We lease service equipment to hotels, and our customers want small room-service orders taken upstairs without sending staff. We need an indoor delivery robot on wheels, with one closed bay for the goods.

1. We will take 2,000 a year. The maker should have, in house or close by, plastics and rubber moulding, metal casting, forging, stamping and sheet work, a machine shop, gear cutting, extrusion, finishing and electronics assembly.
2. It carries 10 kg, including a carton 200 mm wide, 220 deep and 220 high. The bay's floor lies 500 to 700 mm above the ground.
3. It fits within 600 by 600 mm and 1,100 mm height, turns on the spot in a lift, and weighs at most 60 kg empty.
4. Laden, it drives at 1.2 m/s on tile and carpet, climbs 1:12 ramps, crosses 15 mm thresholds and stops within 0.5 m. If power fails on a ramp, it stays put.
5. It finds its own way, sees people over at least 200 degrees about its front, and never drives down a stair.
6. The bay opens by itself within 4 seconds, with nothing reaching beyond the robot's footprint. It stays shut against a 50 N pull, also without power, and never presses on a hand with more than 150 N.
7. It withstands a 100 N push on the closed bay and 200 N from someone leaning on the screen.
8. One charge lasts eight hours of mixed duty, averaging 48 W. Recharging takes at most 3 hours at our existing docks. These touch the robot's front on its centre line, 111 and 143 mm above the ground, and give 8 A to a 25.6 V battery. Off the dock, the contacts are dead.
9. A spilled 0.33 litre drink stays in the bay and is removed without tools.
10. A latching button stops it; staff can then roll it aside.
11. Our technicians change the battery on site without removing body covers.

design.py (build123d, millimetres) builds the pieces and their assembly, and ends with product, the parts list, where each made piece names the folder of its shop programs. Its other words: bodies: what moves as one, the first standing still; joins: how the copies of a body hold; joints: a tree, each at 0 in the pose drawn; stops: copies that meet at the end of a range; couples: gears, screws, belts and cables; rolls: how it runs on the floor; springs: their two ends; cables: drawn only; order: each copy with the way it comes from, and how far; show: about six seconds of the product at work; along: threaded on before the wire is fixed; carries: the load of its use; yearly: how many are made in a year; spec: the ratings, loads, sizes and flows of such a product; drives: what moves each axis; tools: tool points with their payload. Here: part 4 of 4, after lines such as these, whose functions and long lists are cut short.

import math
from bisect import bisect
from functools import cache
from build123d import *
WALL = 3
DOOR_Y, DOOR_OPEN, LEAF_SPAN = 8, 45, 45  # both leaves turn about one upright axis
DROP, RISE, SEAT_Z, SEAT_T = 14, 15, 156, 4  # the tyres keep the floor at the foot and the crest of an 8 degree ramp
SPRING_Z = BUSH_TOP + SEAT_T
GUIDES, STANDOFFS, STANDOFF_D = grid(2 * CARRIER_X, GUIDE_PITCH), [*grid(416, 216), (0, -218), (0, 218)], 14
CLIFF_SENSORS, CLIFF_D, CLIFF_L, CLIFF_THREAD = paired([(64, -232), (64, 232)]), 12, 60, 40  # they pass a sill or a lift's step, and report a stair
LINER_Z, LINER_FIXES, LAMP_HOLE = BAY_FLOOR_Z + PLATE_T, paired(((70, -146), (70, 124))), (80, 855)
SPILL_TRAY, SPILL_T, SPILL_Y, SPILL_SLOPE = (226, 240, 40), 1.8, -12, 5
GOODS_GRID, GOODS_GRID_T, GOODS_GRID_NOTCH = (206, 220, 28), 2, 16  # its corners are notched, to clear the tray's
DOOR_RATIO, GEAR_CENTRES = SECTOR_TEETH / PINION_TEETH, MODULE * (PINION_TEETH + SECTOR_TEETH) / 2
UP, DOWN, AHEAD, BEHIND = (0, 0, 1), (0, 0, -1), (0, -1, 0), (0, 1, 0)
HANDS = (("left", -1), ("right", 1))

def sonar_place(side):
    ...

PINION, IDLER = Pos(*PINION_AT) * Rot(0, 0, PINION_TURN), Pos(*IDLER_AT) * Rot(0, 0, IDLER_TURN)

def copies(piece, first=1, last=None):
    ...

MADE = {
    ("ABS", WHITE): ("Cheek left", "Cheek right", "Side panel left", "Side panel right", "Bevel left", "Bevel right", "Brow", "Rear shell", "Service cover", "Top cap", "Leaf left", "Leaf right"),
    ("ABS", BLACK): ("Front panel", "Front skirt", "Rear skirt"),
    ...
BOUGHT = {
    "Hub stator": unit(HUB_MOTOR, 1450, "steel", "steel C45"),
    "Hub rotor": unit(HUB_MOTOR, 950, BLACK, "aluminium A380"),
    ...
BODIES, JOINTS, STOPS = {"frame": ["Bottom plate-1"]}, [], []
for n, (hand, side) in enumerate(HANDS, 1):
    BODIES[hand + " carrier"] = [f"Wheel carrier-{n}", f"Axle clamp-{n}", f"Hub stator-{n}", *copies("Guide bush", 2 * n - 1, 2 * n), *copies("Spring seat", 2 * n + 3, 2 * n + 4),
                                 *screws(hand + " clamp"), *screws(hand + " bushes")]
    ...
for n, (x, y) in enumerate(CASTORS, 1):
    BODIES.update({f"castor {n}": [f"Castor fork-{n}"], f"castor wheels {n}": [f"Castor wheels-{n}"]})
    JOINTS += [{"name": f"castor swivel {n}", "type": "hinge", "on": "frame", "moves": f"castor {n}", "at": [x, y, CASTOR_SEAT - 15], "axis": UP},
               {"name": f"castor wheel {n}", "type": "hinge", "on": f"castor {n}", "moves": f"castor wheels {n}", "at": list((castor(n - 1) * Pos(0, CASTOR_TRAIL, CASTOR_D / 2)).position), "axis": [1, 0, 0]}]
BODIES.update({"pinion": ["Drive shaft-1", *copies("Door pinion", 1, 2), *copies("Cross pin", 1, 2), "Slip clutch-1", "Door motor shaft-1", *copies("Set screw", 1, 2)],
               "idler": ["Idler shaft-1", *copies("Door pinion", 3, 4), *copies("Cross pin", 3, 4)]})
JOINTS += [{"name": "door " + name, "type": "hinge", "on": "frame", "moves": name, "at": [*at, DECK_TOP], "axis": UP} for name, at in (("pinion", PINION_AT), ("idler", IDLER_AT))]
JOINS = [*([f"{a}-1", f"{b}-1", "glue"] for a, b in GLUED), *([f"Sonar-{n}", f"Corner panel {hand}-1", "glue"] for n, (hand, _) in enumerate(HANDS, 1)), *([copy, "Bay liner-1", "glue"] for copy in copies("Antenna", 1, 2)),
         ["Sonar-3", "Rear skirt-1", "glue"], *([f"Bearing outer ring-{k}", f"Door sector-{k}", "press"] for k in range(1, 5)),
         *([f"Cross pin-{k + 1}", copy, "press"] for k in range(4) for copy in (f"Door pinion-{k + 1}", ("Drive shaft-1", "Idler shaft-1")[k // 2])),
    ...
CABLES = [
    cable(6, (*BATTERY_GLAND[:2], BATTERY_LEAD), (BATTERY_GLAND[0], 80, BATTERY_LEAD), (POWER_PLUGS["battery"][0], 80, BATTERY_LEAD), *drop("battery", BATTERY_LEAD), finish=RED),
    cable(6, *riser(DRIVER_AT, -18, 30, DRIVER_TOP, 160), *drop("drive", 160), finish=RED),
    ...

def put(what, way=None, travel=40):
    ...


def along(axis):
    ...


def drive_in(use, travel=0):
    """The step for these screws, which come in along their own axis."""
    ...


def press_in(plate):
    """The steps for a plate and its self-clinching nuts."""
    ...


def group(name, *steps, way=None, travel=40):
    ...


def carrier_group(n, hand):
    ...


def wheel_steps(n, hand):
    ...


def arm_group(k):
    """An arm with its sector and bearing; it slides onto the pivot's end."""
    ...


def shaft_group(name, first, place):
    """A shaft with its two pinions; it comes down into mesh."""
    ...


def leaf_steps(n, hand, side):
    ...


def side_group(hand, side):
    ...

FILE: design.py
ORDER = [
    put("Bottom plate"), put(copies("Standoff", 1, 6) + copies("Guide", 1, 4), UP), drive_in("pillars"), put(copies("Drop stop", 1, 4), UP, 140), *carrier_group(1, "left"), *carrier_group(2, "right"),
    put(copies("Guide washer", 1, 4), DOWN), drive_in("guide feet"),  # tightened once the carriers slide
    put(copies("Spring seat", 5, 8), UP, 70), put(copies("Suspension spring", 1, 4), UP, 70), put(copies("Spring seat", 1, 4), UP, 55), put(copies("Preload nut", 1, 4), UP), put(copies("Preload nut", 5, 8), UP),
    put("Splash tray", UP, 140), put(copies("Board standoff", 1, 4), UP), put("Power board", UP, 130), drive_in("power board"), put("Wheel driver", UP, 140), drive_in("wheel driver"),
    put(copies("Cliff sensor", 1, 4), UP), put(copies("Cliff sensor nut", 1, 4), UP, CLIFF_L),
    *group("closing plate", *press_in("Closing plate-1"), put(copies("Post", 1, 6), UP), drive_in("posts"), put(copies("Castor bracket", 1, 4), DOWN), drive_in("brackets"),
           *(put([f"Castor {part}-{n}" for part in ("stem", "fork", "wheels")], DOWN) for n in range(1, 5)), put(copies("Castor nut", 1, 4), UP, 20),
           put("Grommet-1", UP), put("Depth camera", UP), drive_in("depth camera"),
           put("Ring terminal-3", DOWN), drive_in("ground"), put(copies("Lead tie", 1, 3), DOWN, 180), way=UP, travel=205),
    drive_in("closing plate"), drive_in("guide heads"),
    *group("rear skirt", put("Rear skirt"), put("Sonar-3", AHEAD), way=BEHIND, travel=280), drive_in("rear skirt foot"), drive_in("rear skirt head"),
    *group("front skirt", put("Front skirt"), *(step for n, (hand, side) in enumerate(HANDS, 1) for step in group(
        hand + " corner", put(f"Corner panel {hand}"), put(f"Sonar-{n}", along(-sonar_place(side).z_axis)), way=AHEAD, travel=80)), drive_in("corner panels"),
        *(step for n in (1, 2) for step in group(f"strip {n}", put(f"Charging strip-{n}"), put(f"Ring terminal-{n}", BEHIND), way=BEHIND)), drive_in("strips"), put("Sensor window", AHEAD),
        *(step for n in (1, 2) for step in group(f"bracket {n}", *press_in(f"Skirt bracket-{n}"), way=BEHIND)), put(copies("Skirt bracket", 3, 4), BEHIND), drive_in("skirt brackets"), way=AHEAD, travel=280),
    drive_in("skirt foot"), put(copies("Large washer", 4, 5), DOWN, 150), drive_in("skirt head", 150),
    put("Red trim", UP, 60), put("Base lid", UP, 80), drive_in("lid"), put("Lidar", UP, 80), drive_in("lidar", 40), put("Cable duct", UP, 85), *wheel_steps(1, "left"), *wheel_steps(2, "right"),
    *group("battery", put("Battery hatch"), put("Battery tray", UP), put("Battery", UP),
           *(step for n in (1, 2) for step in group(f"strap {n}", put(f"Battery strap-{n}"), put(f"Battery foam-{n}", DOWN, 120), way=UP, travel=120)), drive_in("straps"), way=DOWN, travel=160),
    drive_in("hatch"),
    *group("floor", *press_in("Body floor-1"), put(copies("Lower upright", 1, 4), UP), drive_in("lower uprights"), put("Motion computer", UP), drive_in("motion computer"),
           put(copies("Board standoff", 5, 8), UP), put("Door board", UP), drive_in("door board"), way=UP),
    drive_in("floor"),
    *group("door module", *press_in("Bay deck-1"), put(["Gear bush-1", "Gear bush-2", "Door buffer-1", "Grommet-2", "Grommet-3"], UP), put("Buffer nut", DOWN),
           put(copies("Door sensor", 1, 2), DOWN), put(copies("Sensor nut", 1, 2), DOWN), put(copies("Motor spacer", 1, 4), DOWN), drive_in("motor spacers"),
           *group("lower pivot", put("Door pivot-1"), *arm_group(2), way=UP), put("Large washer-1", DOWN), drive_in("lower pivot"), *arm_group(1),
           put(copies("Bay spacer", 1, 5), UP), drive_in("spacers"), *group("bay floor", *press_in("Bay floor-1"), way=UP), drive_in("bay floor"),
           *group("liner", put("Bay liner"), put("Bay lamp", AHEAD, 340), *group("spill tray", put("Spill tray"), put("Goods grid", UP), way=AHEAD, travel=340), put(copies("Antenna", 1, 2) + copies("Loom tie", 1, 2), BEHIND), way=UP), drive_in("liner", 320),
           put(copies("Upper upright", 1, 4), UP, 380), drive_in("upper uprights"), *shaft_group("Drive shaft", 1, PINION), *shaft_group("Idler shaft", 3, IDLER),
           *group("top deck", *press_in("Top deck-1"), put(copies("Gear bush", 3, 4), DOWN),
                  *group("upper pivot", put("Door pivot-2"), *arm_group(3), *arm_group(4), put("Large washer-3", DOWN), drive_in("pivot washer"), way=DOWN), put("Large washer-2", UP), drive_in("upper pivot"),
                  put(["Top computer-1", "Speaker-1", "Speaker-2", *copies("Grommet", 4, 6)], UP), drive_in("top deck units"), way=UP, travel=50),
           drive_in("top deck"),
           *group("door motor", put("Motor plate"), put(["Door gear motor-1", "Door motor shaft-1"], DOWN), drive_in("door motor"), put("Slip clutch", UP), put("Set screw-1", along(PINION.x_axis), 10),
                  way=DOWN, travel=80), drive_in("motor plate"), put("Set screw-2", along(PINION.x_axis), 10),
           *leaf_steps(1, "left", -1), *leaf_steps(2, "right", 1), way=UP, travel=110),
    drive_in("bay deck"), *side_group("left", -1), *side_group("right", 1),
    *group("face", put("Front panel"), put("Door frame", BEHIND, 90), put(["Bevel left-1", "Bevel right-1", "Brow-1"], AHEAD, 90), put("Camera", AHEAD), way=AHEAD, travel=130),
    drive_in("stem"), drive_in("lugs"), put(["Cheek left-1", "Cheek right-1"], AHEAD, 220), drive_in("cheeks"),
    *group("cap", put("Top cap"), put("Microphones", DOWN, 130), drive_in("microphones"), *group("screen", put("Top glass"), put("Display", DOWN), way=UP, travel=70), way=UP, travel=110), drive_in("cap"),

    *group("rear shell", put("Rear shell"), put(["Stop button-1", *copies("Push button", 1, 2)], BEHIND, 50), put(copies("Button nut", 1, 3), AHEAD), way=BEHIND, travel=140),
    drive_in("shell foot"), drive_in("shell head"),
    *group("service cover", put("Service cover"), put("Fan", AHEAD), drive_in("fan"), way=BEHIND, travel=140), drive_in("cover foot"), drive_in("cover head"),
]

WHEEL_DRIVE = {"rated": 5, "peak": 9, "speed": 918, "brake": True}  # 1.2 m/s
product = {
    "name": "Hotel delivery robot",
    "yearly": 2000,
    "pieces": {**{name: {"folder": name.lower().replace(" ", "_"), "material": material, "finish": finish} for (material, finish), names in MADE.items() for name in names}, **BOUGHT},
    "bodies": BODIES,
    "joins": JOINS,
    "joints": JOINTS,
    "stops": STOPS,
    "couples": [{"follows": "door pinion", "drive": "right door", "ratio": -DOOR_RATIO, "between": ["Door pinion-1", "Door sector-2"]},
                {"follows": "door idler", "drive": "door pinion", "ratio": -1, "between": ["Door pinion-3", "Door pinion-1"]},
                {"follows": "left door", "drive": "door idler", "ratio": -1 / DOOR_RATIO, "between": ["Door sector-1", "Door pinion-3"]}],
    "springs": [{"copy": f"Suspension spring-{k + 1}", "from": [HANDS[k // 2][0] + " carrier", [x, y, SPRING_Z]], "to": ["frame", [x, y, SEAT_Z]]} for k, (x, y) in enumerate(GUIDES)],
    "rolls": {"along": AHEAD, "wheels": [*([hand + " wheel", f"Tyre-{n}"] for n, (hand, _) in enumerate(HANDS, 1)), *([f"castor wheel {n}", f"Castor wheels-{n}"] for n in range(1, 5))]},
    "drives": [*({"joint": hand + " wheel", "by": [f"Hub stator-{n}", f"Hub rotor-{n}"], **WHEEL_DRIVE} for n, (hand, _) in enumerate(HANDS, 1)),
               {"joint": "right door", "by": ["Door gear motor-1", "Door motor shaft-1"], "rated": 14, "peak": 17, "speed": 18}],  # the clutch sets the peak
    "tools": [{"on": "Goods grid-1", "at": [0, SPILL_Y, LINER_Z + WALL + SPILL_T + GOODS_GRID[2]], "payload_kg": 10}],
    "carries": [{"on": ["Bay liner-1"], "newtons": 100}],  # the goods stand on the grid in the spill tray, which lies flat on the liner's floor
    "cables": CABLES,
    "order": ORDER,
    "show": [{"move": {"roll": 600}, "seconds": 1.5}, {"move": {"right door": DOOR_OPEN}, "seconds": 2.5}, {"light": True, "seconds": 0.5}, {"move": {"right door": 0}, "seconds": 2.5}, {"move": {"roll": 0}, "seconds": 1.5}],
    "spec": {"grams": 48000, "size": [544, 544, 994], "volts": 25.6, "watts": 48, "run_hours": 8,
             "loads": [{"on": "Leaf right-1", "newtons": 100, "way": BEHIND}, {"on": "Top glass-1", "newtons": 200, "way": DOWN}]},  # a hand that pushes a leaf, or leans on the screen
}
